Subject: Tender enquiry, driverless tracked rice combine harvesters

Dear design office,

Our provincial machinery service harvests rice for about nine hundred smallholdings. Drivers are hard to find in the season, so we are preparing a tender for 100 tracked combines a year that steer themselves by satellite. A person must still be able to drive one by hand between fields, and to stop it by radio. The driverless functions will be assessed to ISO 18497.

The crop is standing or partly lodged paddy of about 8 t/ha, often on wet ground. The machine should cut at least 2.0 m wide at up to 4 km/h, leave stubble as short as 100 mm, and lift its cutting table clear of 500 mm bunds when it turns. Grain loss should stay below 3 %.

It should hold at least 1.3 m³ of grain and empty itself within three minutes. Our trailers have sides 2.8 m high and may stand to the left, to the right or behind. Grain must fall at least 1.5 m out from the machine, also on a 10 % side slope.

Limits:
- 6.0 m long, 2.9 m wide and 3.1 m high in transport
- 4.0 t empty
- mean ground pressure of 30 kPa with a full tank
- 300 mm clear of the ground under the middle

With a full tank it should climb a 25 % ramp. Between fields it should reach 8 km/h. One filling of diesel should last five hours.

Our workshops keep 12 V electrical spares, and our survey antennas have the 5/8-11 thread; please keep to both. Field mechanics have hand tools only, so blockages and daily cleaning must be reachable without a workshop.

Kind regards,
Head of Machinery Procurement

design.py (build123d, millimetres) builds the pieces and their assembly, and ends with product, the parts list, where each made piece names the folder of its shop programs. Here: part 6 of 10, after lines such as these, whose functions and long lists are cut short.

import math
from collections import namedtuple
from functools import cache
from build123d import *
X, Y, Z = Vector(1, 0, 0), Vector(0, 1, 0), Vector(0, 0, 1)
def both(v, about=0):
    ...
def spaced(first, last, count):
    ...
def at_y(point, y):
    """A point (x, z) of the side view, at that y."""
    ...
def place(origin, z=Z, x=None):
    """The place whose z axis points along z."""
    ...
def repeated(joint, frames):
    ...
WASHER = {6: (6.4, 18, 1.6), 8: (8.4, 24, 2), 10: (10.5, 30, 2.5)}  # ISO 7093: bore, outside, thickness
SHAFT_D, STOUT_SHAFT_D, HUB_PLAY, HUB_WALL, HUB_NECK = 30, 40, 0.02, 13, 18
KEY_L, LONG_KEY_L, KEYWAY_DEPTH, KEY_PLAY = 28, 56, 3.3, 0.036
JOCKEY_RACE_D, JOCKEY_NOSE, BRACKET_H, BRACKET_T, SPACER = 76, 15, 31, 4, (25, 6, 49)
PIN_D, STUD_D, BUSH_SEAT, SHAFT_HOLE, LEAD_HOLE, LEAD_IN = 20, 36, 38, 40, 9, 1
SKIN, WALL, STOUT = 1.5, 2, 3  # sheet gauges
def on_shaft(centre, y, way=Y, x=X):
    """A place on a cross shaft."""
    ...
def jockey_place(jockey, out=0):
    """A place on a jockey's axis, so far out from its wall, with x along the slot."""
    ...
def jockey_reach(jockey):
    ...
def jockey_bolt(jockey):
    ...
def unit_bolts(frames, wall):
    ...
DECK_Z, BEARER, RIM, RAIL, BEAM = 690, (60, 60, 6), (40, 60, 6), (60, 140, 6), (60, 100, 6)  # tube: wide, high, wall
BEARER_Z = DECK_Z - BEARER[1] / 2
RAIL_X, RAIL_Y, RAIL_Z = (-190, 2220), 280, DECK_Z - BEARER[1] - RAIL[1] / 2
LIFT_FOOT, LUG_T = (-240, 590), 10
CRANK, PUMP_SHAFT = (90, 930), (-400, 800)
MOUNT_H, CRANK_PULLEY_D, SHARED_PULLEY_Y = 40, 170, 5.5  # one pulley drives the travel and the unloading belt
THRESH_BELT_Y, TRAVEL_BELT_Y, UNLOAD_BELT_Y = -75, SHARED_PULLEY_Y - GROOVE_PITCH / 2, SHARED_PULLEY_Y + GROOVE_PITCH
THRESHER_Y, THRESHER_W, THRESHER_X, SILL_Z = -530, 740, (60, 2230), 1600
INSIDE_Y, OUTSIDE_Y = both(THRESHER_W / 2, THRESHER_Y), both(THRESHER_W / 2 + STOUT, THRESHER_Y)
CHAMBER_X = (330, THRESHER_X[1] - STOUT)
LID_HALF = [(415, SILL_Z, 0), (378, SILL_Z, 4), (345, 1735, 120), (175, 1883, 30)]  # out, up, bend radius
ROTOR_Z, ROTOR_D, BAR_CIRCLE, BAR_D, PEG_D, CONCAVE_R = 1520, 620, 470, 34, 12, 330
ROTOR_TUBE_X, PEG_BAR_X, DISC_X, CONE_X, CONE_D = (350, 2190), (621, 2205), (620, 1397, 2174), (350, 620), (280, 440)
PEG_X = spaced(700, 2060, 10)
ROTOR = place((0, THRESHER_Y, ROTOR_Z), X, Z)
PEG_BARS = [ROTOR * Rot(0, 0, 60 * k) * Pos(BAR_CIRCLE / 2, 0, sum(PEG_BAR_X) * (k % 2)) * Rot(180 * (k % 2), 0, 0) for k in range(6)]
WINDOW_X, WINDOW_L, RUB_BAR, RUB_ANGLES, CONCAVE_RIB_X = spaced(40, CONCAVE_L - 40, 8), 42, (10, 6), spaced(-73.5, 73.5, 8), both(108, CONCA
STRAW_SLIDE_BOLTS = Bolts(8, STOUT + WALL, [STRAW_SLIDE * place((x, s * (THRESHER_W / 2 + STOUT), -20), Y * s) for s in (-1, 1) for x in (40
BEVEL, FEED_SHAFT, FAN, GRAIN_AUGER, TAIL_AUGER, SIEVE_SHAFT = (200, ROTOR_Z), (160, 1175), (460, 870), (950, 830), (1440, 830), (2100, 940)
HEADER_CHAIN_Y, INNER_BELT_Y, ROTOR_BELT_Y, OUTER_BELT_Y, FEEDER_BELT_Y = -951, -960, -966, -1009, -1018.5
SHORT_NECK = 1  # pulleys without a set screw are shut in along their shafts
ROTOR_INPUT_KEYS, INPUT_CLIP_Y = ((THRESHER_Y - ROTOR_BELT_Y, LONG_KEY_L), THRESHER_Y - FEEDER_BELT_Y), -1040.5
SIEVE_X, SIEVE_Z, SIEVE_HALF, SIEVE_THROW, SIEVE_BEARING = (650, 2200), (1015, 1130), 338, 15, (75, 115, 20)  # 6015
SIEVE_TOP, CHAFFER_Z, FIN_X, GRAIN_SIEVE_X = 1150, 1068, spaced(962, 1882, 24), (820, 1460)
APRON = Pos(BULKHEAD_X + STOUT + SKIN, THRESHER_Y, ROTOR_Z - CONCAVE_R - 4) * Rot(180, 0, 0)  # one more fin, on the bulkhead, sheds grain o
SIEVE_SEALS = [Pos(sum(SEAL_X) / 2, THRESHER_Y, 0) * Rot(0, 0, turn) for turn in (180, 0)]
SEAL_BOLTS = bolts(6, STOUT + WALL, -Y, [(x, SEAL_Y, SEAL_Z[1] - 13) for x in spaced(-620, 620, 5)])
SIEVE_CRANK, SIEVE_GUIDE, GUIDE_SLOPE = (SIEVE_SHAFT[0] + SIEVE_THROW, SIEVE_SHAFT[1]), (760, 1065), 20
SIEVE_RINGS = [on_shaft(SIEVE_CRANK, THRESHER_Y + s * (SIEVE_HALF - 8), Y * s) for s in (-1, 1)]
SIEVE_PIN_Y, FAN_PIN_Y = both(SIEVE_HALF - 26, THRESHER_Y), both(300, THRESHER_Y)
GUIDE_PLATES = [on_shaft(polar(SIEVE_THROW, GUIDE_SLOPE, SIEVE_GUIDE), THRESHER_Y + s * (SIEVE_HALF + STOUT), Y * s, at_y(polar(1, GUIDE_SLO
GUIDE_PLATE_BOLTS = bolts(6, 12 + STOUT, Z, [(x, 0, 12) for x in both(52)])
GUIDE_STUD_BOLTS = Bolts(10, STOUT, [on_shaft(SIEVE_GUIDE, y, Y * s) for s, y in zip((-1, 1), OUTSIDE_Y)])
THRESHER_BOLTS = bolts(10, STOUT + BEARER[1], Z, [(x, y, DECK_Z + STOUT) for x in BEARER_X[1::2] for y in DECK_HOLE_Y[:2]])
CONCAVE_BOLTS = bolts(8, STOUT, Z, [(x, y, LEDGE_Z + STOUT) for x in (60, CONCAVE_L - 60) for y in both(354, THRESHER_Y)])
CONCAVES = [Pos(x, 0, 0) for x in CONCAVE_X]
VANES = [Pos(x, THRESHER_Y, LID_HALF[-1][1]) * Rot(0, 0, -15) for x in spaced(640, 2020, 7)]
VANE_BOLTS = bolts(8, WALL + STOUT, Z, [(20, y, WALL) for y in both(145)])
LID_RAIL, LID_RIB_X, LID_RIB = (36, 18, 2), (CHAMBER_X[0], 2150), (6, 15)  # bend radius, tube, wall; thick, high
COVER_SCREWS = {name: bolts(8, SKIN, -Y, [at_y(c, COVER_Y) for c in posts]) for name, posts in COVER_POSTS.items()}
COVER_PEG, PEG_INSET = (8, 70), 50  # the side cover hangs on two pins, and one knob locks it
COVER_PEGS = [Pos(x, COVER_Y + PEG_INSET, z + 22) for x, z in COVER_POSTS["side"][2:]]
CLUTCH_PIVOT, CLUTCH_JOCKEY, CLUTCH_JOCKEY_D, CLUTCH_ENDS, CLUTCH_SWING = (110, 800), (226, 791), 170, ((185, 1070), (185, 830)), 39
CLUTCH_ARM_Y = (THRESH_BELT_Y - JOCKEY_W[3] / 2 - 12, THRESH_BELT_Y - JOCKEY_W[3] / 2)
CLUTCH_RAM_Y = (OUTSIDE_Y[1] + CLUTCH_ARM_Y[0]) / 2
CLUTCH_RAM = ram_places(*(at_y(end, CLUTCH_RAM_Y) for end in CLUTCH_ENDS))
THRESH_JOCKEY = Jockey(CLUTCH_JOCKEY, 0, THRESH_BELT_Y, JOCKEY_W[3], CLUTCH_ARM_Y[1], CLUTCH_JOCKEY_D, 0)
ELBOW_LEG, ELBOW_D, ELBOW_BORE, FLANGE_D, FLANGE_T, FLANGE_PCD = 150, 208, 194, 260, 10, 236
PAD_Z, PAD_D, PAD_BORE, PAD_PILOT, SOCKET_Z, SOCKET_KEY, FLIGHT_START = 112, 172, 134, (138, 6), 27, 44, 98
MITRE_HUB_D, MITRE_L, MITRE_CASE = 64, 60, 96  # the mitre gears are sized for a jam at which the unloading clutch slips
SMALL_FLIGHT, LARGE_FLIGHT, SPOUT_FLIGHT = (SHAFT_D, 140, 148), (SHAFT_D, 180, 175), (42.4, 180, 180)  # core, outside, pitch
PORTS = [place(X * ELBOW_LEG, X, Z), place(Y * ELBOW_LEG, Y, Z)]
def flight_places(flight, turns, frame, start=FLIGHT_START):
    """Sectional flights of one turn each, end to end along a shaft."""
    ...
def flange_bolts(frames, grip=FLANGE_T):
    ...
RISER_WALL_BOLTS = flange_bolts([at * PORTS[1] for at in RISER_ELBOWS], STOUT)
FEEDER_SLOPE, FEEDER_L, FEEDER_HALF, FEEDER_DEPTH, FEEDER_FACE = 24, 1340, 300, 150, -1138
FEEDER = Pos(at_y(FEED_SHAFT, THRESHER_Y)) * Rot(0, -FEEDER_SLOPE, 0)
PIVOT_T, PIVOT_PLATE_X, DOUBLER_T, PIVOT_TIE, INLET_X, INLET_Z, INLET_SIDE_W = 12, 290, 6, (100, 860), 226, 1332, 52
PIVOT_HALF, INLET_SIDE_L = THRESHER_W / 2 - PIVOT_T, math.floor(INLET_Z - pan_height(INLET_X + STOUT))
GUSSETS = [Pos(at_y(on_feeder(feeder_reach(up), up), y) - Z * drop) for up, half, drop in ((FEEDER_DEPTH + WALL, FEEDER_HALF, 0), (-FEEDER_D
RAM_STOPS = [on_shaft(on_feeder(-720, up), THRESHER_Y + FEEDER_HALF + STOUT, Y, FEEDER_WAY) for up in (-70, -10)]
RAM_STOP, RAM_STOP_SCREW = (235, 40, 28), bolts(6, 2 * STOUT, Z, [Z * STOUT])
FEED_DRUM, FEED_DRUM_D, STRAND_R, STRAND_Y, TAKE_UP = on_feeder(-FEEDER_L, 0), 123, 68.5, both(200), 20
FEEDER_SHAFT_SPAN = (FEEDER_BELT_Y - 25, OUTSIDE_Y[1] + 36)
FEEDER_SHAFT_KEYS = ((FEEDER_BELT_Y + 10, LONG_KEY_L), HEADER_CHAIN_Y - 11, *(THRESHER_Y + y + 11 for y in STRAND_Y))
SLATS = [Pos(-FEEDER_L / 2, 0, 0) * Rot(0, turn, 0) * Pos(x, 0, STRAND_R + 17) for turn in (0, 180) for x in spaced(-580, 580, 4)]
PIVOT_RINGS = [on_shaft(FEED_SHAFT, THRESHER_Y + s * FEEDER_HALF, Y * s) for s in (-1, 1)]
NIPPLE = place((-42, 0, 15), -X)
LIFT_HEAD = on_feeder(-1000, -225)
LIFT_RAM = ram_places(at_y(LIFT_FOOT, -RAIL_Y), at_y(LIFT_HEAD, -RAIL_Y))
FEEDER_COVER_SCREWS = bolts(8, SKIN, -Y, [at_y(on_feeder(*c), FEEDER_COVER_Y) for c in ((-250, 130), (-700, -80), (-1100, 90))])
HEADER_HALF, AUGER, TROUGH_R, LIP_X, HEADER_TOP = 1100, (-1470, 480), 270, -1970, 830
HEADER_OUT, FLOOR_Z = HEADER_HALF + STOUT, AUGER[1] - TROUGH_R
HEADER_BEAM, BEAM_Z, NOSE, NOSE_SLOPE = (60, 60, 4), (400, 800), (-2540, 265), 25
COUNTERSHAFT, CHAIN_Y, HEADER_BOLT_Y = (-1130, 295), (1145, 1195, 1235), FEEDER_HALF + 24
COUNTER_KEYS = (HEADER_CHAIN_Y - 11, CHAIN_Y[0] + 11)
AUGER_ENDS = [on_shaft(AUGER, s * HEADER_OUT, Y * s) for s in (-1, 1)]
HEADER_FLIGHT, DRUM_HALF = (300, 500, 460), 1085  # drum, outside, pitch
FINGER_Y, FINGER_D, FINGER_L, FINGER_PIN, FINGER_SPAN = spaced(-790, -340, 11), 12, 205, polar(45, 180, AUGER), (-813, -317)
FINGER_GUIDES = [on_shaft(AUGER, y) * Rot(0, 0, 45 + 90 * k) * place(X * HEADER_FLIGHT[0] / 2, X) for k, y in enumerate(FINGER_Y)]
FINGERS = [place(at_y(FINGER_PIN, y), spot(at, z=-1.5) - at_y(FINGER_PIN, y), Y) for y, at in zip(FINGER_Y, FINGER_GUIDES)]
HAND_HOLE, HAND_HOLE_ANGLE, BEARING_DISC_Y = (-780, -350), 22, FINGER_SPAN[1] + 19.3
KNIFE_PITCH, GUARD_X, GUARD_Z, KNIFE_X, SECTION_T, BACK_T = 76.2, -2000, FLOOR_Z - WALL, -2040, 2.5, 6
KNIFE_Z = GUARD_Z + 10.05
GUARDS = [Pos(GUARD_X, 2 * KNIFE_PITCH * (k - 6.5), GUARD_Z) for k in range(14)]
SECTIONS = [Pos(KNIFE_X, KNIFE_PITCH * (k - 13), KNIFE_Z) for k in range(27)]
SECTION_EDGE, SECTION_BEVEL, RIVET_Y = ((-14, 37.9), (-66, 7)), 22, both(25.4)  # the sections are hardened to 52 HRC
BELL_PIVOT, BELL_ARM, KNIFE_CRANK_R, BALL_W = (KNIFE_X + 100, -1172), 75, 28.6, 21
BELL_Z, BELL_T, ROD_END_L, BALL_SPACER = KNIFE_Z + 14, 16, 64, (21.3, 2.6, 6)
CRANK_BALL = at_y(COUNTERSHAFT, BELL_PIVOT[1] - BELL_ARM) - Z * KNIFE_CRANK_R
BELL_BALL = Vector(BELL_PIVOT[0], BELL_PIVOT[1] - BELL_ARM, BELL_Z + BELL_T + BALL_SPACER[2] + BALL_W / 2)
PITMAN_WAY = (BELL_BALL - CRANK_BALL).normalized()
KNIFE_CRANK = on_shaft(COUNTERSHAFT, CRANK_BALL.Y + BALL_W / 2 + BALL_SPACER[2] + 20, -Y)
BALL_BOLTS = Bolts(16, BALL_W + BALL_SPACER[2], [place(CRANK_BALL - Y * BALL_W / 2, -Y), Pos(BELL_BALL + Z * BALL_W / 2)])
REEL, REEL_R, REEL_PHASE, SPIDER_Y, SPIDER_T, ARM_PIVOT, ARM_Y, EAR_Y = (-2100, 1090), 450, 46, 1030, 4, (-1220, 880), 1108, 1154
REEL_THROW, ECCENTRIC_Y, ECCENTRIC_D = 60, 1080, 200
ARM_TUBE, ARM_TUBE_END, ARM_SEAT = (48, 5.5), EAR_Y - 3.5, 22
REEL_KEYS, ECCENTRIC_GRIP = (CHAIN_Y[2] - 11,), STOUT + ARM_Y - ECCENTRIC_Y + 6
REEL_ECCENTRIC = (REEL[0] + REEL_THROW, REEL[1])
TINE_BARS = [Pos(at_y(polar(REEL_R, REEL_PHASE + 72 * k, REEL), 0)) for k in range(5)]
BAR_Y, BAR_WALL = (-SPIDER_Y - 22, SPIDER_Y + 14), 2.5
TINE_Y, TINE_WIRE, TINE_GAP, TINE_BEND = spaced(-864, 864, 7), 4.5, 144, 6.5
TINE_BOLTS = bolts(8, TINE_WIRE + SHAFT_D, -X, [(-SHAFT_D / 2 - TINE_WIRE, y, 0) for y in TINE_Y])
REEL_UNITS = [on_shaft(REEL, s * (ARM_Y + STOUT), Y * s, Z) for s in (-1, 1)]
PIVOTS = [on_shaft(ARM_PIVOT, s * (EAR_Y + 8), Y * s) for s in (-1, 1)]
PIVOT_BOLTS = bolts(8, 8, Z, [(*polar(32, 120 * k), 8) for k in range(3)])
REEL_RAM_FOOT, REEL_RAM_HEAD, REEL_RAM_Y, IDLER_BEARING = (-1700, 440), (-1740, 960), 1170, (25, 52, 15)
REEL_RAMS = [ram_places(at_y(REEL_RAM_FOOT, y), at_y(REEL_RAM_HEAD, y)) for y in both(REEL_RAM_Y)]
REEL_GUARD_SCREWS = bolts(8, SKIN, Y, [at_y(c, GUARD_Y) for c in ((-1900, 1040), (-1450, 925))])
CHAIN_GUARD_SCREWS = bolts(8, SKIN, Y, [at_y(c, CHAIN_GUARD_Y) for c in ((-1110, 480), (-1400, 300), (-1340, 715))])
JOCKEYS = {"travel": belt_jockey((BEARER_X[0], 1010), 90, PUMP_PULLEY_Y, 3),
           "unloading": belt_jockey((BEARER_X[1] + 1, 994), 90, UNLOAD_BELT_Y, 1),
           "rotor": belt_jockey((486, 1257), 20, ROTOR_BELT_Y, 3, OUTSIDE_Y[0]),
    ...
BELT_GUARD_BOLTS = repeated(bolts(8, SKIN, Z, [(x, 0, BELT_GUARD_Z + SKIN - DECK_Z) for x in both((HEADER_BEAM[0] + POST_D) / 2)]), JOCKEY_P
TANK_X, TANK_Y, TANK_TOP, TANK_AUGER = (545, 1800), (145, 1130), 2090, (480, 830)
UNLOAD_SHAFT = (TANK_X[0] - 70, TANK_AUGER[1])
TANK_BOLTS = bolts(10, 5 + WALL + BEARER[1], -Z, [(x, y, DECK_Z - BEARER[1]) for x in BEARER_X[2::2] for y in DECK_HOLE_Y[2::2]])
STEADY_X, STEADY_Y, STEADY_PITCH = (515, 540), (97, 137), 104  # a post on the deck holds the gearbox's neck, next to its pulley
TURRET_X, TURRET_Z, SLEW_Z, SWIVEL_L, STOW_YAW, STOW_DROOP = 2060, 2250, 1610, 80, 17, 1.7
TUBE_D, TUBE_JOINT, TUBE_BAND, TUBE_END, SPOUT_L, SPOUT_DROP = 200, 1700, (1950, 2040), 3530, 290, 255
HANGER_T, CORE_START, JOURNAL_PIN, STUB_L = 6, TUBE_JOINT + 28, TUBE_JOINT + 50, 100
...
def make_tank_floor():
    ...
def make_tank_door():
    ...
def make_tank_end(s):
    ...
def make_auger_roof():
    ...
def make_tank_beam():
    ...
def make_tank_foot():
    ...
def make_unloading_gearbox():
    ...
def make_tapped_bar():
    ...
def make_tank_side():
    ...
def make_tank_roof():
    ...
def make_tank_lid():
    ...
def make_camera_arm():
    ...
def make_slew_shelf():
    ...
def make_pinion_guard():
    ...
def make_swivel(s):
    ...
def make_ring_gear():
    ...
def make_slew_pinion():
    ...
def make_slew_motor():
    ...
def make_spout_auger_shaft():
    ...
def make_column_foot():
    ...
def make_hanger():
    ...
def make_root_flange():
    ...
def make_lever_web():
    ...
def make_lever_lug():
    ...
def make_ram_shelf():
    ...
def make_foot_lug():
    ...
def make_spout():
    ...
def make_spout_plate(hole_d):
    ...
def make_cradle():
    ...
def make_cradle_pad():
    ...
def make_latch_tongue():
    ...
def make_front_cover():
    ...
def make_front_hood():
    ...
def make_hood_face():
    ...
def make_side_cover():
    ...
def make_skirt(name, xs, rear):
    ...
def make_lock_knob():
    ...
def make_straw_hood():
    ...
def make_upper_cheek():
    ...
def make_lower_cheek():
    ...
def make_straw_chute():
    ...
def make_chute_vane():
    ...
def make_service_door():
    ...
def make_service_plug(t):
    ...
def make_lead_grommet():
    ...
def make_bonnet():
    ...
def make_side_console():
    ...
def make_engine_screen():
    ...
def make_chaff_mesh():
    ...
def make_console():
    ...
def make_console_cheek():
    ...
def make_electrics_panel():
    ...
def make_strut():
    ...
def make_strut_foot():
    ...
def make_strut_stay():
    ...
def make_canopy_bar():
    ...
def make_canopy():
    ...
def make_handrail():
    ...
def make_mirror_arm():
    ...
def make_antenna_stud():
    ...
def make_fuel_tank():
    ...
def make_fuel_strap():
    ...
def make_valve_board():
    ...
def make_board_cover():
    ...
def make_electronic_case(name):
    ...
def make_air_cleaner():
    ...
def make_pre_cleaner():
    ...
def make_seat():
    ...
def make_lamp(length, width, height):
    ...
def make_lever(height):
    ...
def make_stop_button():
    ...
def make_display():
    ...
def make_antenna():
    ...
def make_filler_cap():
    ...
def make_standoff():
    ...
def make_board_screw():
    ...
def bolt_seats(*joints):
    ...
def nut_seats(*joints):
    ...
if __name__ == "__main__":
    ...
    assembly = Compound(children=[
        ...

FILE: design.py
        *[at * make_bolt(8, 16) for at in bolt_seats(RISER_WALL_BOLTS, repeated(PIVOT_BOLTS, PIVOTS), repeated(VANE_BOLTS, VANES),
            flange_bolts([SHELF], 8), stud_bolts([BOOM * Pos(TUBE_END + SPOUT_L, 0, 0) * SPOUT_LAMP], STOUT), repeated(SEAT_BOLTS, [SEAT]),
            stud_bolts(LEVERS, WALL), stud_bolts([DASH["stop"]], WALL), stud_bolts([DASH["display"]], WALL), stud_bolts([DASH["joystick"]], WALL),
            PANEL_BOLTS[1], stud_bolts([REAR_CAMERA], 4), STRAP_FOOT_BOLTS, stud_bolts([TAIL_LAMP], SKIN), CHUTE_BOLTS, stud_bolts(SIDE_LAMPS, SKIN),
            HOOD_BOLTS, STRAW_SLIDE_BOLTS,
            repeated(CONCAVE_BOLTS, CONCAVES), PINION_GUARD_BOLTS, BELT_GUARD_BOLTS)],  # Bolt M8x16
        Pos(0, THRESHER_Y - SIEVE_HALF - STOUT / 2, 0) * make_sieve_side(),  # Sieve side-1
        Pos(0, THRESHER_Y + SIEVE_HALF + STOUT / 2, 0) * make_sieve_side(),  # Sieve side-2
        Pos(0, THRESHER_Y, 0) * make_grain_pan(),  # Grain pan-1
        *[Pos(x, THRESHER_Y, CHAFFER_Z) * make_chaffer_fin() for x in FIN_X],  # Chaffer fin
        APRON * make_chaffer_fin(),  # Chaffer fin-25
        Pos() * make_grain_sieve(),  # Grain sieve-1
        *[at * make_sieve_ring() for at in SIEVE_RINGS],  # Sieve ring
        *[at * make_outer_ring(*SIEVE_BEARING) for at in SIEVE_RINGS],  # Sieve bearing outer
        *[at * make_inner_ring(*SIEVE_BEARING) for at in SIEVE_RINGS],  # Sieve bearing inner
        *[at * make_eccentric() for at in SIEVE_RINGS],  # Eccentric
        *[at * make_guide_plate() for at in GUIDE_PLATES],  # Guide plate
        *[at * make_washer(6) for at in bolt_seats(repeated(GUIDE_PLATE_BOLTS, GUIDE_PLATES), repeated(SEAL_BOLTS, SIEVE_SEALS))],  # Washer M6
        *[at * make_guide_stud() for at in nuts(GUIDE_STUD_BOLTS)],  # Guide stud
        on_shaft(SIEVE_SHAFT, 0) * make_shaft((OUTER_BELT_Y - 30, OUTSIDE_Y[1] + 36), (OUTER_BELT_Y,), SIEVE_PIN_Y),  # Sieve shaft-1
        *[place(at_y(SIEVE_CRANK, y), X) * make_spring_pin(8, 70) for y in SIEVE_PIN_Y],  # Spring pin 8x70
        *[at * make_spring_pin(*COVER_PEG) for at in COVER_PEGS],  # Spring pin 8x70
        *[at * make_concave() for at in CONCAVES],  # Concave
        *[at * Pos(0, THRESHER_Y, ROTOR_Z) * Rot(a, 0, 0) * make_rub_bar() for at in CONCAVES for a in RUB_ANGLES],  # Rub bar
        *[at * Pos(x, THRESHER_Y, ROTOR_Z) * make_concave_rib() for at in CONCAVES for x in CONCAVE_RIB_X],  # Concave rib
        ROTOR * Pos(0, 0, ROTOR_TUBE_X[0]) * make_tube(76, 4, ROTOR_TUBE_X[1] - ROTOR_TUBE_X[0]),  # Rotor tube-1
        ROTOR * make_rotor_nose(),  # Rotor nose-1
        ROTOR * make_rotor_tail(),  # Rotor tail-1
        *[ROTOR * Pos(0, 0, x) * make_rotor_disc() for x in DISC_X],  # Rotor disc
        ROTOR * Pos(0, 0, CONE_X[0] + WALL) * make_feed_cone(),  # Feed cone-1
        *[ROTOR * Pos(0, 0, CONE_X[0] + WALL + 20) * Rot(0, 0, a) * make_cone_flight() for a in (30, 210)],  # Cone flight
        *[at * make_peg_bar() for at in PEG_BARS],  # Peg bar
        *[bar * place((0, 0, x), X) * make_peg() for bar in PEG_BARS for x in PEG_X],  # Peg
        Pos(at_y(BEVEL, THRESHER_Y)) * make_rotor_gearbox(),  # Rotor gearbox-1
        on_shaft(BEVEL, THRESHER_Y, -Y) * make_rotor_input(),  # Rotor gearbox input-1
        ROTOR * Pos(0, 0, BEVEL[0]) * make_bevel_wheel(60, STOUT_SHAFT_D, 35, 124),  # Rotor gearbox output-1
        Pos() * make_clutch_arm(),  # Clutch arm-1
        on_shaft(CLUTCH_PIVOT, CLUTCH_ARM_Y[1], -Y) * make_clutch_hub(),  # Clutch hub-1
        CLUTCH_RAM[0] * make_ram_barrel(25, 14, 185, 24),  # Clutch ram barrel-1
        CLUTCH_RAM[1] * make_ram_rod(25, 14, 190, 24),  # Clutch ram rod-1
        on_shaft(CLUTCH_ENDS[1], CLUTCH_RAM_Y - 13.45) * make_circlip(19, 28.4, 1.2),  # Pin circlip-1
        on_shaft(CLUTCH_ENDS[0], CLUTCH_RAM_Y + 13.45, -Y) * make_circlip(19, 28.4, 1.2),  # Pin circlip-2
        on_shaft(CLUTCH_PIVOT, CLUTCH_ARM_Y[1] + 1.45, -Y) * make_circlip(19, 28.4, 1.2),  # Pin circlip-3
        on_shaft(LIFT_FOOT, -RAIL_Y, -Y) * Pos(0, 0, -80 / 2 - 1.55) * make_circlip(19, 28.4, 1.2),  # Pin circlip-4
        on_shaft(LIFT_HEAD, -RAIL_Y) * Pos(0, 0, -80 / 2 - 1.55) * make_circlip(19, 28.4, 1.2),  # Pin circlip-5
        *[on_shaft(REEL_RAM_FOOT, s * (REEL_RAM_Y + 16.45), Y * -s) * make_circlip(19, 28.4, 1.2) for s in (-1, 1)],  # Pin circlip
        *[on_shaft(REEL_RAM_HEAD, s * (REEL_RAM_Y + 16.45), Y * -s) * make_circlip(19, 28.4, 1.2) for s in (-1, 1)],  # Pin circlip
        BOOM_RAM_ENDS[0] * Rot(-90, 0, 0) * Pos(0, 0, -80 / 2 - 1.55) * make_circlip(19, 28.4, 1.2),  # Pin circlip-10
        BOOM_RAM_ENDS[1] * Rot(90, 0, 0) * Pos(0, 0, -80 / 2 - 1.55) * make_circlip(19, 28.4, 1.2),  # Pin circlip-11
        on_shaft(FAN, THRESH_BELT_Y) * make_key(length=LONG_KEY_L),  # Key 8x56-1
        on_shaft(FAN, ROTOR_BELT_Y, -Y) * make_key(length=LONG_KEY_L),  # Key 8x56-2
        on_shaft(BEVEL, ROTOR_BELT_Y, -Y) * make_key(length=LONG_KEY_L),  # Key 8x56-3
        on_shaft(FEED_SHAFT, FEEDER_SHAFT_KEYS[0][0]) * make_key(length=LONG_KEY_L),  # Key 8x56-4
        on_shaft(FAN, THRESH_BELT_Y) * make_pulley(280, 3),  # Pulley 280x3B-1
        Pos(at_y(CRANK, THRESH_BELT_Y)) * make_belt(CRANK, CRANK_PULLEY_D, FAN, 280, 3, THRESH_JOCKEY),  # Threshing belt-1
        LIFT_RAM[0] * make_ram_barrel(50, 30, 330, 59),  # Lift ram barrel-1
        LIFT_RAM[1] * make_ram_rod(50, 30, 330, 59),  # Lift ram rod-1
        on_shaft(LIFT_FOOT, -RAIL_Y, -Y) * make_ram_pin(80),  # Ram pin 80-1
        on_shaft(LIFT_HEAD, -RAIL_Y) * make_ram_pin(80),  # Ram pin 80-2
        *[at * Rot(turn, 0, 0) * make_ram_pin(80) for at, turn in zip(BOOM_RAM_ENDS, (-90, 90))],  # Ram pin 80
        FEEDER * make_feeder_floor(),  # Feeder floor-1
        *[Pos(0, y, 0) * make_feeder_side() for y in both(FEEDER_HALF + STOUT / 2, THRESHER_Y)],  # Feeder side
        *[Pos(0, y, 0) * make_feeder_doubler() for y in both(FEEDER_HALF + STOUT + DOUBLER_T / 2, THRESHER_Y)],  # Feeder doubler
        *[at * make_ram_stop(*RAM_STOP) for at in RAM_STOPS],  # Ram stop
        FEEDER * make_feeder_roof(),  # Feeder roof-1
        *[Pos(FEEDER_FACE, THRESHER_Y, z) * Rot(turn, 0, 0) * make_feeder_flange() for z, turn in zip(BEAM_Z, (180, 0))],  # Feeder flange
        *[at * make_feeder_gusset() for at in GUSSETS],  # Feeder gusset
        FEEDER * place((-1060, -PIVOT_HALF, -FEEDER_DEPTH - 36), Y) * make_bar(HEADER_BEAM, 2 * PIVOT_HALF),  # Feeder beam-1
        on_shaft(PIVOT_TIE, THRESHER_Y - PIVOT_HALF) * make_bar(HEADER_BEAM, 2 * PIVOT_HALF),  # Feeder beam-2
        *[Pos(at_y(LIFT_HEAD, y)) * Rot(0, -FEEDER_SLOPE, 0) * make_ram_lug() for y in both((RAIL[0] + LUG_T) / 2, -RAIL_Y)],  # Ram lug
        *[at * make_pivot_ring() for at in PIVOT_RINGS],  # Pivot ring
        *[at * make_pivot_bush() for at in PIVOT_RINGS],  # Pivot bush
        *[at * NIPPLE * make_grease_nipple() for at in PIVOT_RINGS],  # Grease nipple
        *[at * make_trunnion() for at in PIVOT_RINGS],  # Trunnion
        on_shaft(FEED_DRUM, THRESHER_Y) * make_shaft(both(FEEDER_HALF + 40)),  # Feeder drum shaft-1
        *[on_shaft(FEED_DRUM, y) * make_disc(FEED_DRUM_D - 8.3, SHAFT_D + 0.3, 6) for y in both(252, THRESHER_Y)],  # Feeder drum disc
        on_shaft(FEED_DRUM, THRESHER_Y - 260) * make_tube(FEED_DRUM_D, 4, 520),  # Feeder drum tube-1
        on_shaft(FEED_SHAFT, THRESHER_Y + STRAND_Y[0]) * make_sprocket(27),  # Sprocket 27T-1
        on_shaft(FEED_SHAFT, THRESHER_Y + STRAND_Y[1]) * make_sprocket(27),  # Sprocket 27T-2
        on_shaft(FEED_SHAFT, 0) * make_shaft(FEEDER_SHAFT_SPAN, FEEDER_SHAFT_KEYS),  # Feeder shaft-1
        *[FEEDER * Pos(0, y, 0) * make_feeder_chain() for y in STRAND_Y],  # Feeder chain
        *[FEEDER * at * make_slat() for at in SLATS],  # Slat
        FEEDER * make_feeder_lid(),  # Feeder lid-1
        Pos() * make_header_trough(),  # Header trough-1
        Pos() * make_cutter_bar(),  # Cutter bar-1
        Pos(FEEDER_FACE - HEADER_BEAM[0] / 2, 0, BEAM_Z[0]) * make_header_beam(HEADER_HALF, -10),  # Lower header beam-1
        *[Pos(0, y, 0) * make_floor_rib() for y in spaced(-880, 880, 5)],  # Floor rib
        Pos() * make_middle_plate(),  # Middle plate-1
        *[Pos(0, y, 0) * make_header_wall() for y in both(HEADER_HALF + STOUT / 2)],  # Header wall
        Pos(FEEDER_FACE - HEADER_BEAM[0] / 2, 0, BEAM_Z[1]) * make_header_beam(EAR_Y, 10),  # Upper header beam-1
        *[Pos(0, y, 0) * make_pivot_ear() for y in both(EAR_Y + 4)],  # Pivot ear
        *[Pos(at_y(NOSE, y)) * Rot(0, -NOSE_SLOPE, 0) * Pos(-15, 0, 4.4) * Rot(-135, 0, 0) * make_divider() for y in both(HEADER_HALF + STOUT / 2)],  # Divider
        *[on_shaft(REEL_RAM_FOOT, s * HEADER_OUT, Y * s) * make_ram_stud(REEL_RAM_Y - HEADER_OUT, 30) for s in (-1, 1)],  # Wall stud
        *[on_shaft(REEL_RAM_HEAD, s * HEADER_OUT, Y * s) * make_ram_stud(REEL_RAM_Y - HEADER_OUT, 30) for s in (-1, 1)],  # Wall stud
        Pos() * make_bell_bracket(),  # Bell bracket-1
        Pos(*BELL_PIVOT) * make_bell_post(),  # Bell post-1
        *[at * make_guard() for at in GUARDS],  # Guard
        Pos(KNIFE_X, 0, KNIFE_Z) * make_knife_back(),  # Knife back-1
        Pos(KNIFE_X, BELL_PIVOT[1], KNIFE_Z) * make_knife_head(),  # Knife head-1
        *[at * make_knife_section() for at in SECTIONS],  # Knife section
        *[at * Pos(0, y, SECTION_T) * make_rivet() for at in SECTIONS for y in RIVET_Y],  # Rivet
        Pos(*BELL_PIVOT, BELL_Z) * make_bell_crank(),  # Bell crank-1
        Pos(*BELL_PIVOT, BELL_Z) * make_bush(),  # Bush-1
        on_shaft(AUGER, FINGER_SPAN[1] + 13.3) * make_bush(),  # Bush-2
        on_shaft(AUGER, 6 - DRUM_HALF) * make_bush(),  # Bush-3
        *[on_shaft(ARM_PIVOT, s * ARM_TUBE_END, Y * -s) * make_bush() for s in (-1, 1)],  # Bush
        *[bar * place(Y * s * (SPIDER_Y + SPIDER_T / 2), Y * -s) * make_bush() for bar in TINE_BARS for s in (-1, 1)],  # Bush
        BOOM_AXIS * Pos(0, 0, TUBE_JOINT) * make_bush(),  # Bush-16
        Pos(KNIFE_X, BELL_PIVOT[1], BELL_Z) * make_knife_roller(),  # Knife roller-1
        Pos(*BELL_PIVOT, BELL_Z + 17.15) * make_circlip(28.6, 38, 1.5),  # Post circlip-1
        on_shaft(BEVEL, INPUT_CLIP_Y - 0.05, -Y) * make_circlip(28.6, 38, 1.5),  # Post circlip-2
        on_shaft(AUGER, 0) * make_shaft((860, CHAIN_Y[1] + 30), (CHAIN_Y[0] + 11, CHAIN_Y[1] + 11)),  # Auger stub-1
        *[on_shaft(AUGER, y) * make_drum_disc(SHAFT_D + 0.3, 8) for y in (880, DRUM_HALF - 12)],  # Drive disc
        on_shaft(AUGER, 0) * make_auger_drum(),  # Auger drum-1
        on_shaft(AUGER, 0) * make_drum_cover(),  # Drum cover-1
        *[on_shaft(AUGER, DRUM_HALF - 6 - HEADER_FLIGHT[2] / 2 * k) * Rot(0, 0, 180 * k) * make_flight(*HEADER_FLIGHT, 0.499, True) for k in range(1, 7)],  # Right flight
        on_shaft(AUGER, 28 - DRUM_HALF) * make_flight(*HEADER_FLIGHT, 0.499),  # Left flight-1
        on_shaft(FINGER_PIN, 0) * make_shaft((FINGER_SPAN[0] - 10, FINGER_SPAN[1] + 10)),  # Finger pin-1
        *[at * place((0, 0, 0), X, Z) * make_finger_hub() for at in FINGERS],  # Finger hub
        *[on_shaft(AUGER, y + s * 5) * make_crank_web() for s, y in zip((-1, 1), FINGER_SPAN)],  # Crank web
        on_shaft(AUGER, FINGER_SPAN[1]) * make_shaft((0, STUB_L)),  # Plain stub-1
        BOOM_AXIS * Pos(0, 0, CORE_END - 42) * make_shaft((0, STUB_L)),  # Plain stub-2
        on_shaft(AUGER, 12 - DRUM_HALF) * make_drum_disc(BUSH_SEAT, 12),  # Drum cap-1
        on_shaft(AUGER, BEARING_DISC_Y) * make_drum_disc(BUSH_SEAT, 12),  # Drum cap-2
        *[at * make_finger_guide() for at in FINGER_GUIDES],  # Finger guide
        *[at * make_finger() for at in FINGERS],  # Finger
        AUGER_ENDS[0] * make_crank_anchor(),  # Crank anchor-1
        on_shaft(COUNTERSHAFT, HEADER_CHAIN_Y, -Y) * make_sprocket(21),  # Sprocket 21T-1
        on_shaft(COUNTERSHAFT, 0) * make_shaft((KNIFE_CRANK.position.Y - 18.5, CHAIN_Y[0] + 30), (KNIFE_CRANK.position.Y, *COUNTER_KEYS)),  # Countershaft-1
        KNIFE_CRANK * make_knife_crank(),  # Knife crank-1
        *[at * make_tube(*BALL_SPACER) for at in nuts(BALL_BOLTS)],  # Ball spacer
        place(CRANK_BALL, PITMAN_WAY, Y) * make_pitman(),  # Pitman-1
        place(CRANK_BALL, Y, PITMAN_WAY) * make_rod_end(),  # Rod end-1
        place(BELL_BALL, Y.cross(PITMAN_WAY), -PITMAN_WAY) * make_rod_end(),  # Rod end-2
        place(CRANK_BALL, Y) * make_rod_end_ball(),  # Rod end ball-1
        Pos(BELL_BALL) * make_rod_end_ball(),  # Rod end ball-2
        *[at * make_bolt(16, 45) for at in bolt_seats(BALL_BOLTS)],  # Bolt M16x45
        on_shaft(COUNTERSHAFT, CHAIN_Y[0]) * make_sprocket(15),  # Sprocket 15T-1
        on_shaft(FEED_SHAFT, HEADER_CHAIN_Y, -Y) * make_sprocket(15),  # Sprocket 15T-2
        on_shaft(AUGER, CHAIN_Y[1]) * make_sprocket(15),  # Sprocket 15T-3
        on_shaft(AUGER, CHAIN_Y[0]) * make_sprocket(42),  # Sprocket 42T-1
        on_shaft(REEL, CHAIN_Y[2], -Y) * make_sprocket(42),  # Sprocket 42T-2
        on_shaft(ARM_PIVOT, 0) * make_arm_tube(),  # Arm tube-1
        Pos() * make_reel_arm(-1),  # Left reel arm-1
        Pos() * make_reel_arm(1),  # Right reel arm-1
        PIVOTS[0] * make_pivot_pin(False),  # Left pivot pin-1
        PIVOTS[1] * make_pivot_pin(True),  # Right pivot pin-1
        PIVOTS[1] * Pos(0, 0, 24) * make_idler_hub(),  # Idler hub-1
        on_shaft(ARM_PIVOT, CHAIN_Y[1]) * make_plate_wheel(30),  # Plate wheel 30T-1
        on_shaft(ARM_PIVOT, CHAIN_Y[2]) * make_plate_wheel(17),  # Plate wheel 17T-1
        *[PIVOTS[1] * Pos(0, 0, z) * make_outer_ring(*IDLER_BEARING) for z in (24, 50 + IDLER_BEARING[2])],  # Idler bearing outer
        *[PIVOTS[1] * Pos(0, 0, z) * make_inner_ring(*IDLER_BEARING) for z in (24, 50 + IDLER_BEARING[2])],  # Idler bearing inner
        PIVOTS[1] * Pos(0, 0, 50.05 + 2 * IDLER_BEARING[2]) * make_circlip(23.9, 31, 1.2),  # Idler circlip-1
        on_shaft(REEL, -SPIDER_Y - 26) * make_tube(42, 3, 2 * SPIDER_Y + 52),  # Reel tube-1
        on_shaft(REEL, 0, -Y) * make_reel_stub(ARM_Y + 38),  # Left reel stub-1
        on_shaft(REEL, 0) * make_reel_stub(CHAIN_Y[2] + 8),  # Right reel stub-1
        *[on_shaft(REEL, y, -Y) * Rot(0, 0, REEL_PHASE) * make_spider(42.3, BUSH_SEAT) for y in both(SPIDER_Y)],  # Spider
        *[at * make_tine_bar() for at in TINE_BARS],  # Tine bar
        *[bar * Pos(0, SPIDER_Y + 5.3, 0) * make_bar_crank() for bar in TINE_BARS],  # Bar crank
        *[bar * place(X * REEL_THROW, Y) * make_crank_pin() for bar in TINE_BARS],  # Crank pin
        *[bar * Pos(-(SHAFT_D + TINE_WIRE) / 2, y, 0) * make_tine() for bar in TINE_BARS for y in TINE_Y],  # Tine
        *[at * make_bolt(8, 45) for at in bolt_seats(repeated(TINE_BOLTS, TINE_BARS),
            flange_bolts([BOOM_AXIS * Pos(0, 0, TUBE_JOINT - FLANGE_T)], 2 * FLANGE_T + HANGER_T))],  # Bolt M8x45
        *[at * make_nut(8) for at in nut_seats(repeated(TINE_BOLTS, TINE_BARS), repeated(VANE_BOLTS, VANES), flange_bolts([BOOM_AXIS * Pos(0, 0, TUBE_JOINT - FLANGE_T)],
            2 * FLANGE_T + HANGER_T), PANEL_BOLTS[1], STRAP_FOOT_BOLTS, CHUTE_BOLTS, LATCH_BOLT,
            HOOD_BOLTS, STRAW_SLIDE_BOLTS)],  # Nut M8
        *[bar * place(Y * y, Y * y) * make_tube_plug(BAR_WALL) for bar in TINE_BARS for y in BAR_Y],  # Bar plug
        on_shaft(REEL_ECCENTRIC, ECCENTRIC_Y, -Y) * Rot(0, 0, REEL_PHASE) * make_spider(ECCENTRIC_D + 0.4, 16.3),  # Eccentric spider-1
        on_shaft(REEL_ECCENTRIC, 0) * make_reel_eccentric(),  # Reel eccentric-1
        *[at * make_washer(10) for at in nut_seats(unit_bolts(REEL_UNITS[1:], ECCENTRIC_GRIP))],  # Washer M10
        *[at * make_washer(10) for at in repeated(CANOPY_BOLTS, [CANOPY]).seats],  # Washer M10
        *[at * make_bolt(10, 65) for at in bolt_seats(unit_bolts(REEL_UNITS[1:], ECCENTRIC_GRIP + WASHER[10][2]))],  # Bolt M10x65
        REEL_RAMS[0][0] * make_ram_barrel(32, 20, 365, 30),  # Reel ram barrel-1
        REEL_RAMS[1][0] * make_ram_barrel(32, 20, 365, 30),  # Reel ram barrel-2
        REEL_RAMS[0][1] * make_ram_rod(32, 20, 390, 30),  # Reel ram rod-1
        REEL_RAMS[1][1] * make_ram_rod(32, 20, 390, 30),  # Reel ram rod-2
        Pos(at_y(COUNTERSHAFT, CHAIN_Y[0])) * make_chain(COUNTERSHAFT, 15, AUGER, 42, JOCKEYS["auger"].centre),  # Auger chain-1
        *[jockey_place(j, BRACKET_H) * make_tube(*SPACER) for j in JOCKEYS.values() if jockey_reach(j) > BRACKET_H],  # Jockey spacer
        *[at * make_bolt(12, 130) for at in bolt_seats(jockey_bolt(JOCKEYS["idler"]), jockey_bolt(JOCKEYS["header"]), jockey_bolt(JOCKEYS["feeder"]),
            jockey_bolt(JOCKEYS["grain"]), jockey_bolt(JOCKEYS["sieve"]))],  # Bolt M12x130
        Pos(at_y(AUGER, CHAIN_Y[1])) * make_chain(AUGER, 15, ARM_PIVOT, 30, JOCKEYS["idler"].centre),  # Idler chain-1
        Pos(at_y(ARM_PIVOT, CHAIN_Y[2])) * make_chain(ARM_PIVOT, 17, REEL, 42),  # Reel chain-1
        Pos() * make_chain_guard(),  # Chain guard-1
        *[at * make_button_screw() for at in CHAIN_GUARD_SCREWS.seats],  # Cover screw
        *[at * make_button_screw() for at in REEL_GUARD_SCREWS.seats],  # Cover screw
        *[at * make_button_screw() for at in FEEDER_COVER_SCREWS.seats],  # Cover screw
        *[at * make_button_screw() for at in COVER_SCREWS["front"].seats],  # Cover screw
        *[at * make_button_screw() for at in COVER_SCREWS["fore skirt"].seats],  # Cover screw

        *[at * make_button_screw() for at in COVER_SCREWS["aft skirt"].seats],  # Cover screw
        Pos() * make_pitman_guard(),  # Pitman guard-1
        Pos() * make_reel_guard(),  # Reel guard-1
        Pos(at_y(FEED_SHAFT, HEADER_CHAIN_Y)) * make_chain(FEED_SHAFT, 15, COUNTERSHAFT, 21, JOCKEYS["header"].centre),  # Header chain-1
        on_shaft(FAN, ROTOR_BELT_Y, -Y) * make_pulley(200, 3, neck=SHORT_NECK),  # Pulley 200x3B-1
        on_shaft(BEVEL, ROTOR_BELT_Y, -Y) * make_pulley(200, 3, neck=SHORT_NECK),  # Pulley 200x3B-2
        Pos(at_y(FAN, ROTOR_BELT_Y)) * make_belt(FAN, 200, BEVEL, 200, 3, JOCKEYS["rotor"]),  # Rotor belt-1
        *[on_shaft(c, OUTER_BELT_Y, -Y) * make_pulley(224, 1) for c in (GRAIN_AUGER, SIEVE_SHAFT)],  # Pulley 224x1B
        on_shaft(UNLOAD_SHAFT, UNLOAD_BELT_Y) * make_pulley(224, 1),  # Pulley 224x1B-3
        *[on_shaft(c, INNER_BELT_Y, -Y) * make_pulley(224, 1) for c in (GRAIN_AUGER, TAIL_AUGER)],  # Pulley 224x1B
        Pos(at_y(TAIL_AUGER, INNER_BELT_Y)) * make_belt(TAIL_AUGER, 224, GRAIN_AUGER, 224, 1, JOCKEYS["tailings"]),  # Tailings belt-1
        *[on_shaft(c, OUTER_BELT_Y, -Y) * make_pulley(112, 1) for c in (FAN, TAIL_AUGER)],  # Pulley 112x1B
        on_shaft(BEVEL, FEEDER_BELT_Y, -Y) * make_pulley(125, 2, neck=SHORT_NECK),  # Pulley 125x2B-1
        on_shaft(FEED_SHAFT, FEEDER_BELT_Y) * make_pulley(280, 2),  # Pulley 280x2B-1
        Pos(at_y(BEVEL, FEEDER_BELT_Y)) * make_belt(BEVEL, 125, FEED_SHAFT, 280, 2, JOCKEYS["feeder"]),  # Feeder belt-1
        Pos(at_y(GRAIN_AUGER, OUTER_BELT_Y)) * make_belt(GRAIN_AUGER, 224, FAN, 112, 1, JOCKEYS["grain"]),  # Grain belt-1
        Pos(at_y(SIEVE_SHAFT, OUTER_BELT_Y)) * make_belt(SIEVE_SHAFT, 224, TAIL_AUGER, 112, 1, JOCKEYS["sieve"]),  # Sieve belt-1
        Pos() * make_feeder_cover(),  # Feeder cover-1
        Pos() * make_thresher_lid(),  # Thresher lid-1
        *[Pos(x, 0, 0) * make_lid_end() for x in (CHAMBER_X[0], CHAMBER_X[1])],  # Lid end
        Pos() * make_lid_rail(),  # Lid rail-1
        *[Pos(x, 0, 0) * make_lid_rib() for x in LID_RIB_X],  # Lid rib
        Pos(REST.position.X, REST.position.Y, LID_HALF[-1][1] + WALL) * Rot(0, 0, STOW_YAW) * make_bar(REST_POST, round(REST.position.Z - REST_R - 5.05 - LID_HALF[-1][1] - WALL, 1)),  # Rest post-1
        REST * make_cradle(),  # Cradle-1
        REST * make_cradle_pad(),  # Cradle pad-1
        *[at * make_lid_vane() for at in VANES],  # Lid vane
        Pos() * make_tank_floor(),  # Tank floor-1
        Pos() * make_tank_door(),  # Tank door-1
        Pos() * make_tank_end(-1),  # Tank front-1
        Pos() * make_tank_end(1),  # Tank back-1
        Pos() * make_auger_roof(),  # Auger roof-1
        *[at * Rot(180, 0, 0) * make_tank_foot() for at in nuts(TANK_BOLTS)],  # Tank foot
        TANK_BEAM * make_tank_beam(),  # Tank beam-1
        Pos() * make_tank_side(),  # Tank left side-1
        Pos() * make_tank_roof(),  # Tank roof-1
        FLOOR_AXIS * Pos(0, 0, ELBOW_LEG + 1) * make_tube(TUBE_D, 3, TURRET_X - TANK_X[1] - ELBOW_LEG - 1),  # Outlet tube-1
        FOOT_ELBOW * PORTS[1] * make_flange(TUBE_D),  # Tube flange-1
        FOOT * make_column_foot(),  # Column foot-1
        HEAD_ELBOW * PORTS[0] * make_flange(TUBE_D),  # Tube flange-2
        BOOM_AXIS * Pos(0, 0, TUBE_JOINT - FLANGE_T) * make_flange(TUBE_D),  # Tube flange-3
        BOOM_AXIS * Pos(0, 0, TUBE_JOINT + HANGER_T) * make_flange(TUBE_D),  # Tube flange-4
        ANTENNAS[0] * make_antenna_stud(),  # Antenna stud-1
        ANTENNAS[1] * make_antenna_stud(),  # Antenna stud-2
        CAMERA_ARM * make_camera_arm(),  # Camera arm-1
        REAR_NODE * make_electronic_case("node"),  # Rear node-1
        Pos(at_y(UNLOAD_SHAFT, TANK_AUGER[0])) * make_unloading_gearbox(),  # Unloading gearbox-1
        Pos() * make_tapped_bar(),  # Tapped bar-1
        place((COLUMN_PAD_X[0], TANK_AUGER[0], BEARER_Z), Y) * Pos(-STEADY_X[0], -sum(STEADY_Y) / 2, -TANK_AUGER[1]) * make_tapped_bar(),  # Tapped bar-2
        on_shaft(UNLOAD_SHAFT, TANK_AUGER[0], -Y) * make_bevel_pinion(MITRE_HUB_D, (TANK_AUGER[0] - UNLOAD_BELT_Y,)),  # Unloading gearbox input-1
        place(at_y(UNLOAD_SHAFT, TANK_AUGER[0]), X, Z) * make_bevel_wheel(MITRE_HUB_D, SHAFT_D, SOCKET_Z, 68),  # Unloading gearbox output-1
        FLOOR_AXIS * make_shaft((SOCKET_Z, TURRET_X - UNLOAD_SHAFT[0] - SOCKET_Z), (SOCKET_KEY, TURRET_X - UNLOAD_SHAFT[0] - SOCKET_KEY)),  # Tank auger shaft-1
        *[at * make_flighting(*LARGE_FLIGHT, 1) for turns, axis in ((8, FLOOR_AXIS), (7, FOOT), (1, HINGE_AXIS), (9, BOOM_AXIS)) for at in flight_places(LARGE_FLIGHT, turns, axis)],  # Flight 180
        Pos() * make_tank_lid(),  # Tank lid-1
        Pos(at_y(UNLOAD_SHAFT, UNLOAD_BELT_Y)) * make_belt(UNLOAD_SHAFT, 224, CRANK, CRANK_PULLEY_D, 1, JOCKEYS["unloading"]),  # Unloading belt-1
        FOOT * make_shaft((SOCKET_Z, TURRET_Z - TANK_AUGER[1] - SOCKET_Z), (SOCKET_KEY, TURRET_Z - TANK_AUGER[1] - SOCKET_KEY)),  # Upright auger shaft-1
        FOOT * Pos(0, 0, ELBOW_LEG + 1) * make_tube(TUBE_D, 3, SLEW_Z - TANK_AUGER[1] - ELBOW_LEG - 2),  # Upright tube-1
        SHELF * make_slew_shelf(),  # Slew shelf-1
        *[at * make_bolt(10, 90) for at in bolt_seats(SHELF_BOLTS,
            RADIATOR_BOLTS, THRESHER_BOLTS, TANK_BOLTS)],  # Bolt M10x90
        SLEW_MOTOR * make_slew_motor(),  # Slew motor-1
        SLEW_MOTOR * Rot(0, 0, 180 / PINION_TEETH) * make_shaft((-79.9, SWIVEL_L + GEAR_T), (SWIVEL_L - 3,)),  # Slew motor shaft-1
        SLEW_MOTOR * Rot(0, 0, 180 / PINION_TEETH) * Pos(0, 0, SWIVEL_L) * make_slew_pinion(),  # Slew pinion-1
        RING_GEAR * Pos(0, 0, 1) * make_tube(TUBE_D, 5, TURRET_Z - ELBOW_LEG - SLEW_Z - SWIVEL_L - 2),  # Turret tube-1
        TURRET * Pos(0, 0, BOOM_RAM_FOOT[1] - 38) * make_ram_shelf(),  # Ram shelf-1
        *[BOOM_RAM_ENDS[0] * Pos(0, y, 0) * make_foot_lug() for y in both(36)],  # Foot lug
        RING_GEAR * make_ring_gear(),  # Ring gear-1
        SWIVELS[0] * Rot(0, 0, STOW_YAW) * make_swivel(1),  # Swivel inner-1
        SWIVELS[1] * Rot(0, 0, STOW_DROOP) * make_swivel(1),  # Swivel inner-2
        SWIVELS[0] * make_swivel(-1),  # Swivel outer-1
        SWIVELS[1] * make_swivel(-1),  # Swivel outer-2
        SHELF * make_pinion_guard(),  # Pinion guard-1
        HINGE_AXIS * make_shaft(*HINGE_SHAFT),  # Keyed stub-1
        on_shaft(AUGER, FINGER_SPAN[0] - HINGE_SHAFT[0][1]) * make_shaft(*HINGE_SHAFT),  # Keyed stub-2
        BOOM_AXIS * Pos(0, 0, ELBOW_LEG + 1) * make_tube(TUBE_D, WALL, TUBE_JOINT - ELBOW_LEG - 2),  # Boom tube-1
        BOOM * make_root_flange(),  # Root flange-1
        BOOM * make_lever_web(),  # Lever web-1
        *[BOOM_RAM_ENDS[1] * Pos(0, y, 0) * make_lever_lug() for y in both(36)],  # Lever lug
        BOOM_AXIS * make_shaft((SOCKET_Z, JOURNAL_PIN + 25), (SOCKET_KEY,), (JOURNAL_PIN,)),  # Boom auger shaft-1
        BOOM_AXIS * Pos(0, 0, TUBE_JOINT) * make_hanger(),  # Hanger-1
        BOOM_AXIS * make_spout_auger_shaft(),  # Spout auger shaft-1
        BOOM_AXIS * Pos(0, 0, JOURNAL_PIN + 15) * make_flighting(*SPOUT_FLIGHT, 10),  # Spout auger flighting-1
        BOOM_AXIS * Pos(0, 0, TUBE_JOINT + HANGER_T + 1) * make_tube(TUBE_D, WALL, TUBE_END - TUBE_JOINT - HANGER_T - 1),  # Spout tube-1
        BOOM * Pos(TUBE_END, 0, 0) * make_spout_plate(TUBE_D + 0.4),  # Spout back-1
        BOOM * make_spout(),  # Spout-1
        BOOM * Pos(TUBE_END + SPOUT_L, 0, 0) * make_spout_plate(SHAFT_HOLE),  # Spout front-1
        BOOM_AXIS * Pos(0, 0, TUBE_BAND[0]) * make_tube(TUBE_D + 6, 3, TUBE_BAND[1] - TUBE_BAND[0]),  # Boom band-1
        BOOM_RAM[0] * make_ram_barrel(40, 20, 300, 63),  # Boom ram barrel-1
        BOOM_RAM[1] * make_ram_rod(40, 20, 380, 63),  # Boom ram rod-1
        BOOM * Pos(TUBE_END + SPOUT_L, 0, 0) * SPOUT_LAMP * make_lamp(120, 110, 140),  # Spout lamp-1
        Pos() * make_bonnet(),  # Bonnet-1
        Pos() * make_side_console(),  # Side console-1
        place((-15, BONNET_Y, BONNET_Z - WALL - SEAT_BEARER[1] / 2), Y) * make_bar(SEAT_BEARER, STATION_Y[1] - WALL - BONNET_Y),  # Seat bearer-1
        MAST * make_tube(25, 4, MAST_L),  # Antenna mast-1
        *[at * make_lead_grommet() for at in [MAST * LEAD, TANK_LEAD * LEAD]],  # Lead grommet
        SEAT * make_seat(),  # Seat-1
        *[at * make_lever(170) for at in LEVERS],  # Lever
        AIR_CLEANER * make_air_cleaner(),  # Air cleaner-1
        AIR_CLEANER * Pos(0, 0, 760) * make_pre_cleaner(),  # Pre-cleaner-1
        Pos() * make_engine_screen(),  # Engine screen-1
        Pos() * make_chaff_mesh(),  # Chaff mesh-1
        *[at * make_service_door() for at in ENGINE_DOORS + FLOOR_DOORS + CONCAVE_DOORS],  # Service door
        SERVICE_PLUG * make_service_plug(WALL),  # Bonnet plug-1
        Pos() * make_console(),  # Console-1
        *[Pos(0, y, 0) * make_console_cheek() for y in (CONSOLE_Y[0] - WALL, CONSOLE_Y[1])],  # Console cheek
        Pos() * make_handrail(),  # Handrail-1
        DASH["stop"] * make_stop_button(),  # Stop button-1
        DASH["display"] * make_display(),  # Display-1
        DASH["joystick"] * make_lever(230),  # Joystick-1
        Pos() * make_electrics_panel(),  # Electrics panel-1
        *[PANEL["board"] * Pos(*c, -WALL) * make_standoff() for c in BOARD_HOLES],  # Standoff
        PANEL["board"] * Pos(0, 0, BOARD_Z) * make_valve_board(),  # Valve board-1
        *[PANEL["board"] * Pos(*c, BOARD_Z + BOARD_T) * make_board_screw() for c in BOARD_HOLES],  # Board screw
        PANEL["board"] * make_board_cover(),  # Board cover-1
        PANEL["computer"] * make_electronic_case("computer"),  # Navigation computer-1
        PANEL["gyro"] * make_electronic_case("gyro"),  # Gyro-1
        PANEL["receiver"] * make_electronic_case("receiver"),  # Receiver-1
        Pos() * make_strut_foot(),  # Strut foot-1
        *[Pos(0, y, 0) * make_strut() for y in STRUT_Y],  # Strut
        Pos() * make_strut_stay(),  # Strut stay-1
        *[CANOPY * Pos(at.position.X, 0, 0) * make_canopy_bar() for at in CANOPY_BOLTS.seats[::2]],  # Canopy bar
        CANOPY * make_canopy(),  # Canopy-1
        *[at * make_antenna() for at in ANTENNAS],  # Antenna
        REAR_CAMERA * make_lamp(150, 90, 70),  # Rear camera-1
        Pos() * make_fuel_tank(),  # Fuel tank-1
        Pos(sum(FUEL_X) / 2, sum(FUEL_Y) / 2, FUEL_Z[1] + 25) * make_filler_cap(),  # Filler cap-1
        *[Pos(0, y, 0) * make_fuel_strap() for y in STRAP_Y],  # Fuel strap
        Pos() * make_straw_hood(),  # Straw hood-1
        *[Pos(0, y, 0) * make_upper_cheek() for y in (OUTSIDE_Y[0] - SKIN, OUTSIDE_Y[1])],  # Upper cheek
        TAIL_LAMP * make_lamp(130, 90, 85),  # Tail lamp-1
        Pos(0, OUTSIDE_Y[0] - SKIN, 0) * make_lower_cheek(),  # Lower cheek-1
        Pos(0, OUTSIDE_Y[1], 0) * make_lower_cheek(),  # Lower cheek-2
        CHUTE * make_straw_chute(),  # Straw chute-1
        *[CHUTE * Pos(340, y, WALL) * Rot(0, 0, y / 15) * make_chute_vane() for y in spaced(-240, 240, 4)],  # Chute vane
        Pos() * make_front_hood(),  # Front hood-1
        Pos() * make_hood_face(),  # Hood face-1
        Pos() * make_front_cover(),  # Front cover-1
        Pos() * make_mirror_arm(),  # Mirror arm-1
        *[at * make_lamp(115, 70, 32) for at in SIDE_LAMPS],  # Side lamp
        LATCH * make_latch_tongue(),  # Latch tongue-1
        LATCH * make_lock_knob(),  # Lock knob-1
        COVER_SCREWS["side"].seats[0] * make_lock_knob(),  # Lock knob-2
        Pos() * make_side_cover(),  # Side cover-1
        Pos() * make_skirt("fore skirt", (COVER_X[0], SKIRT_SEAM - SEAM), 15),  # Fore skirt-1
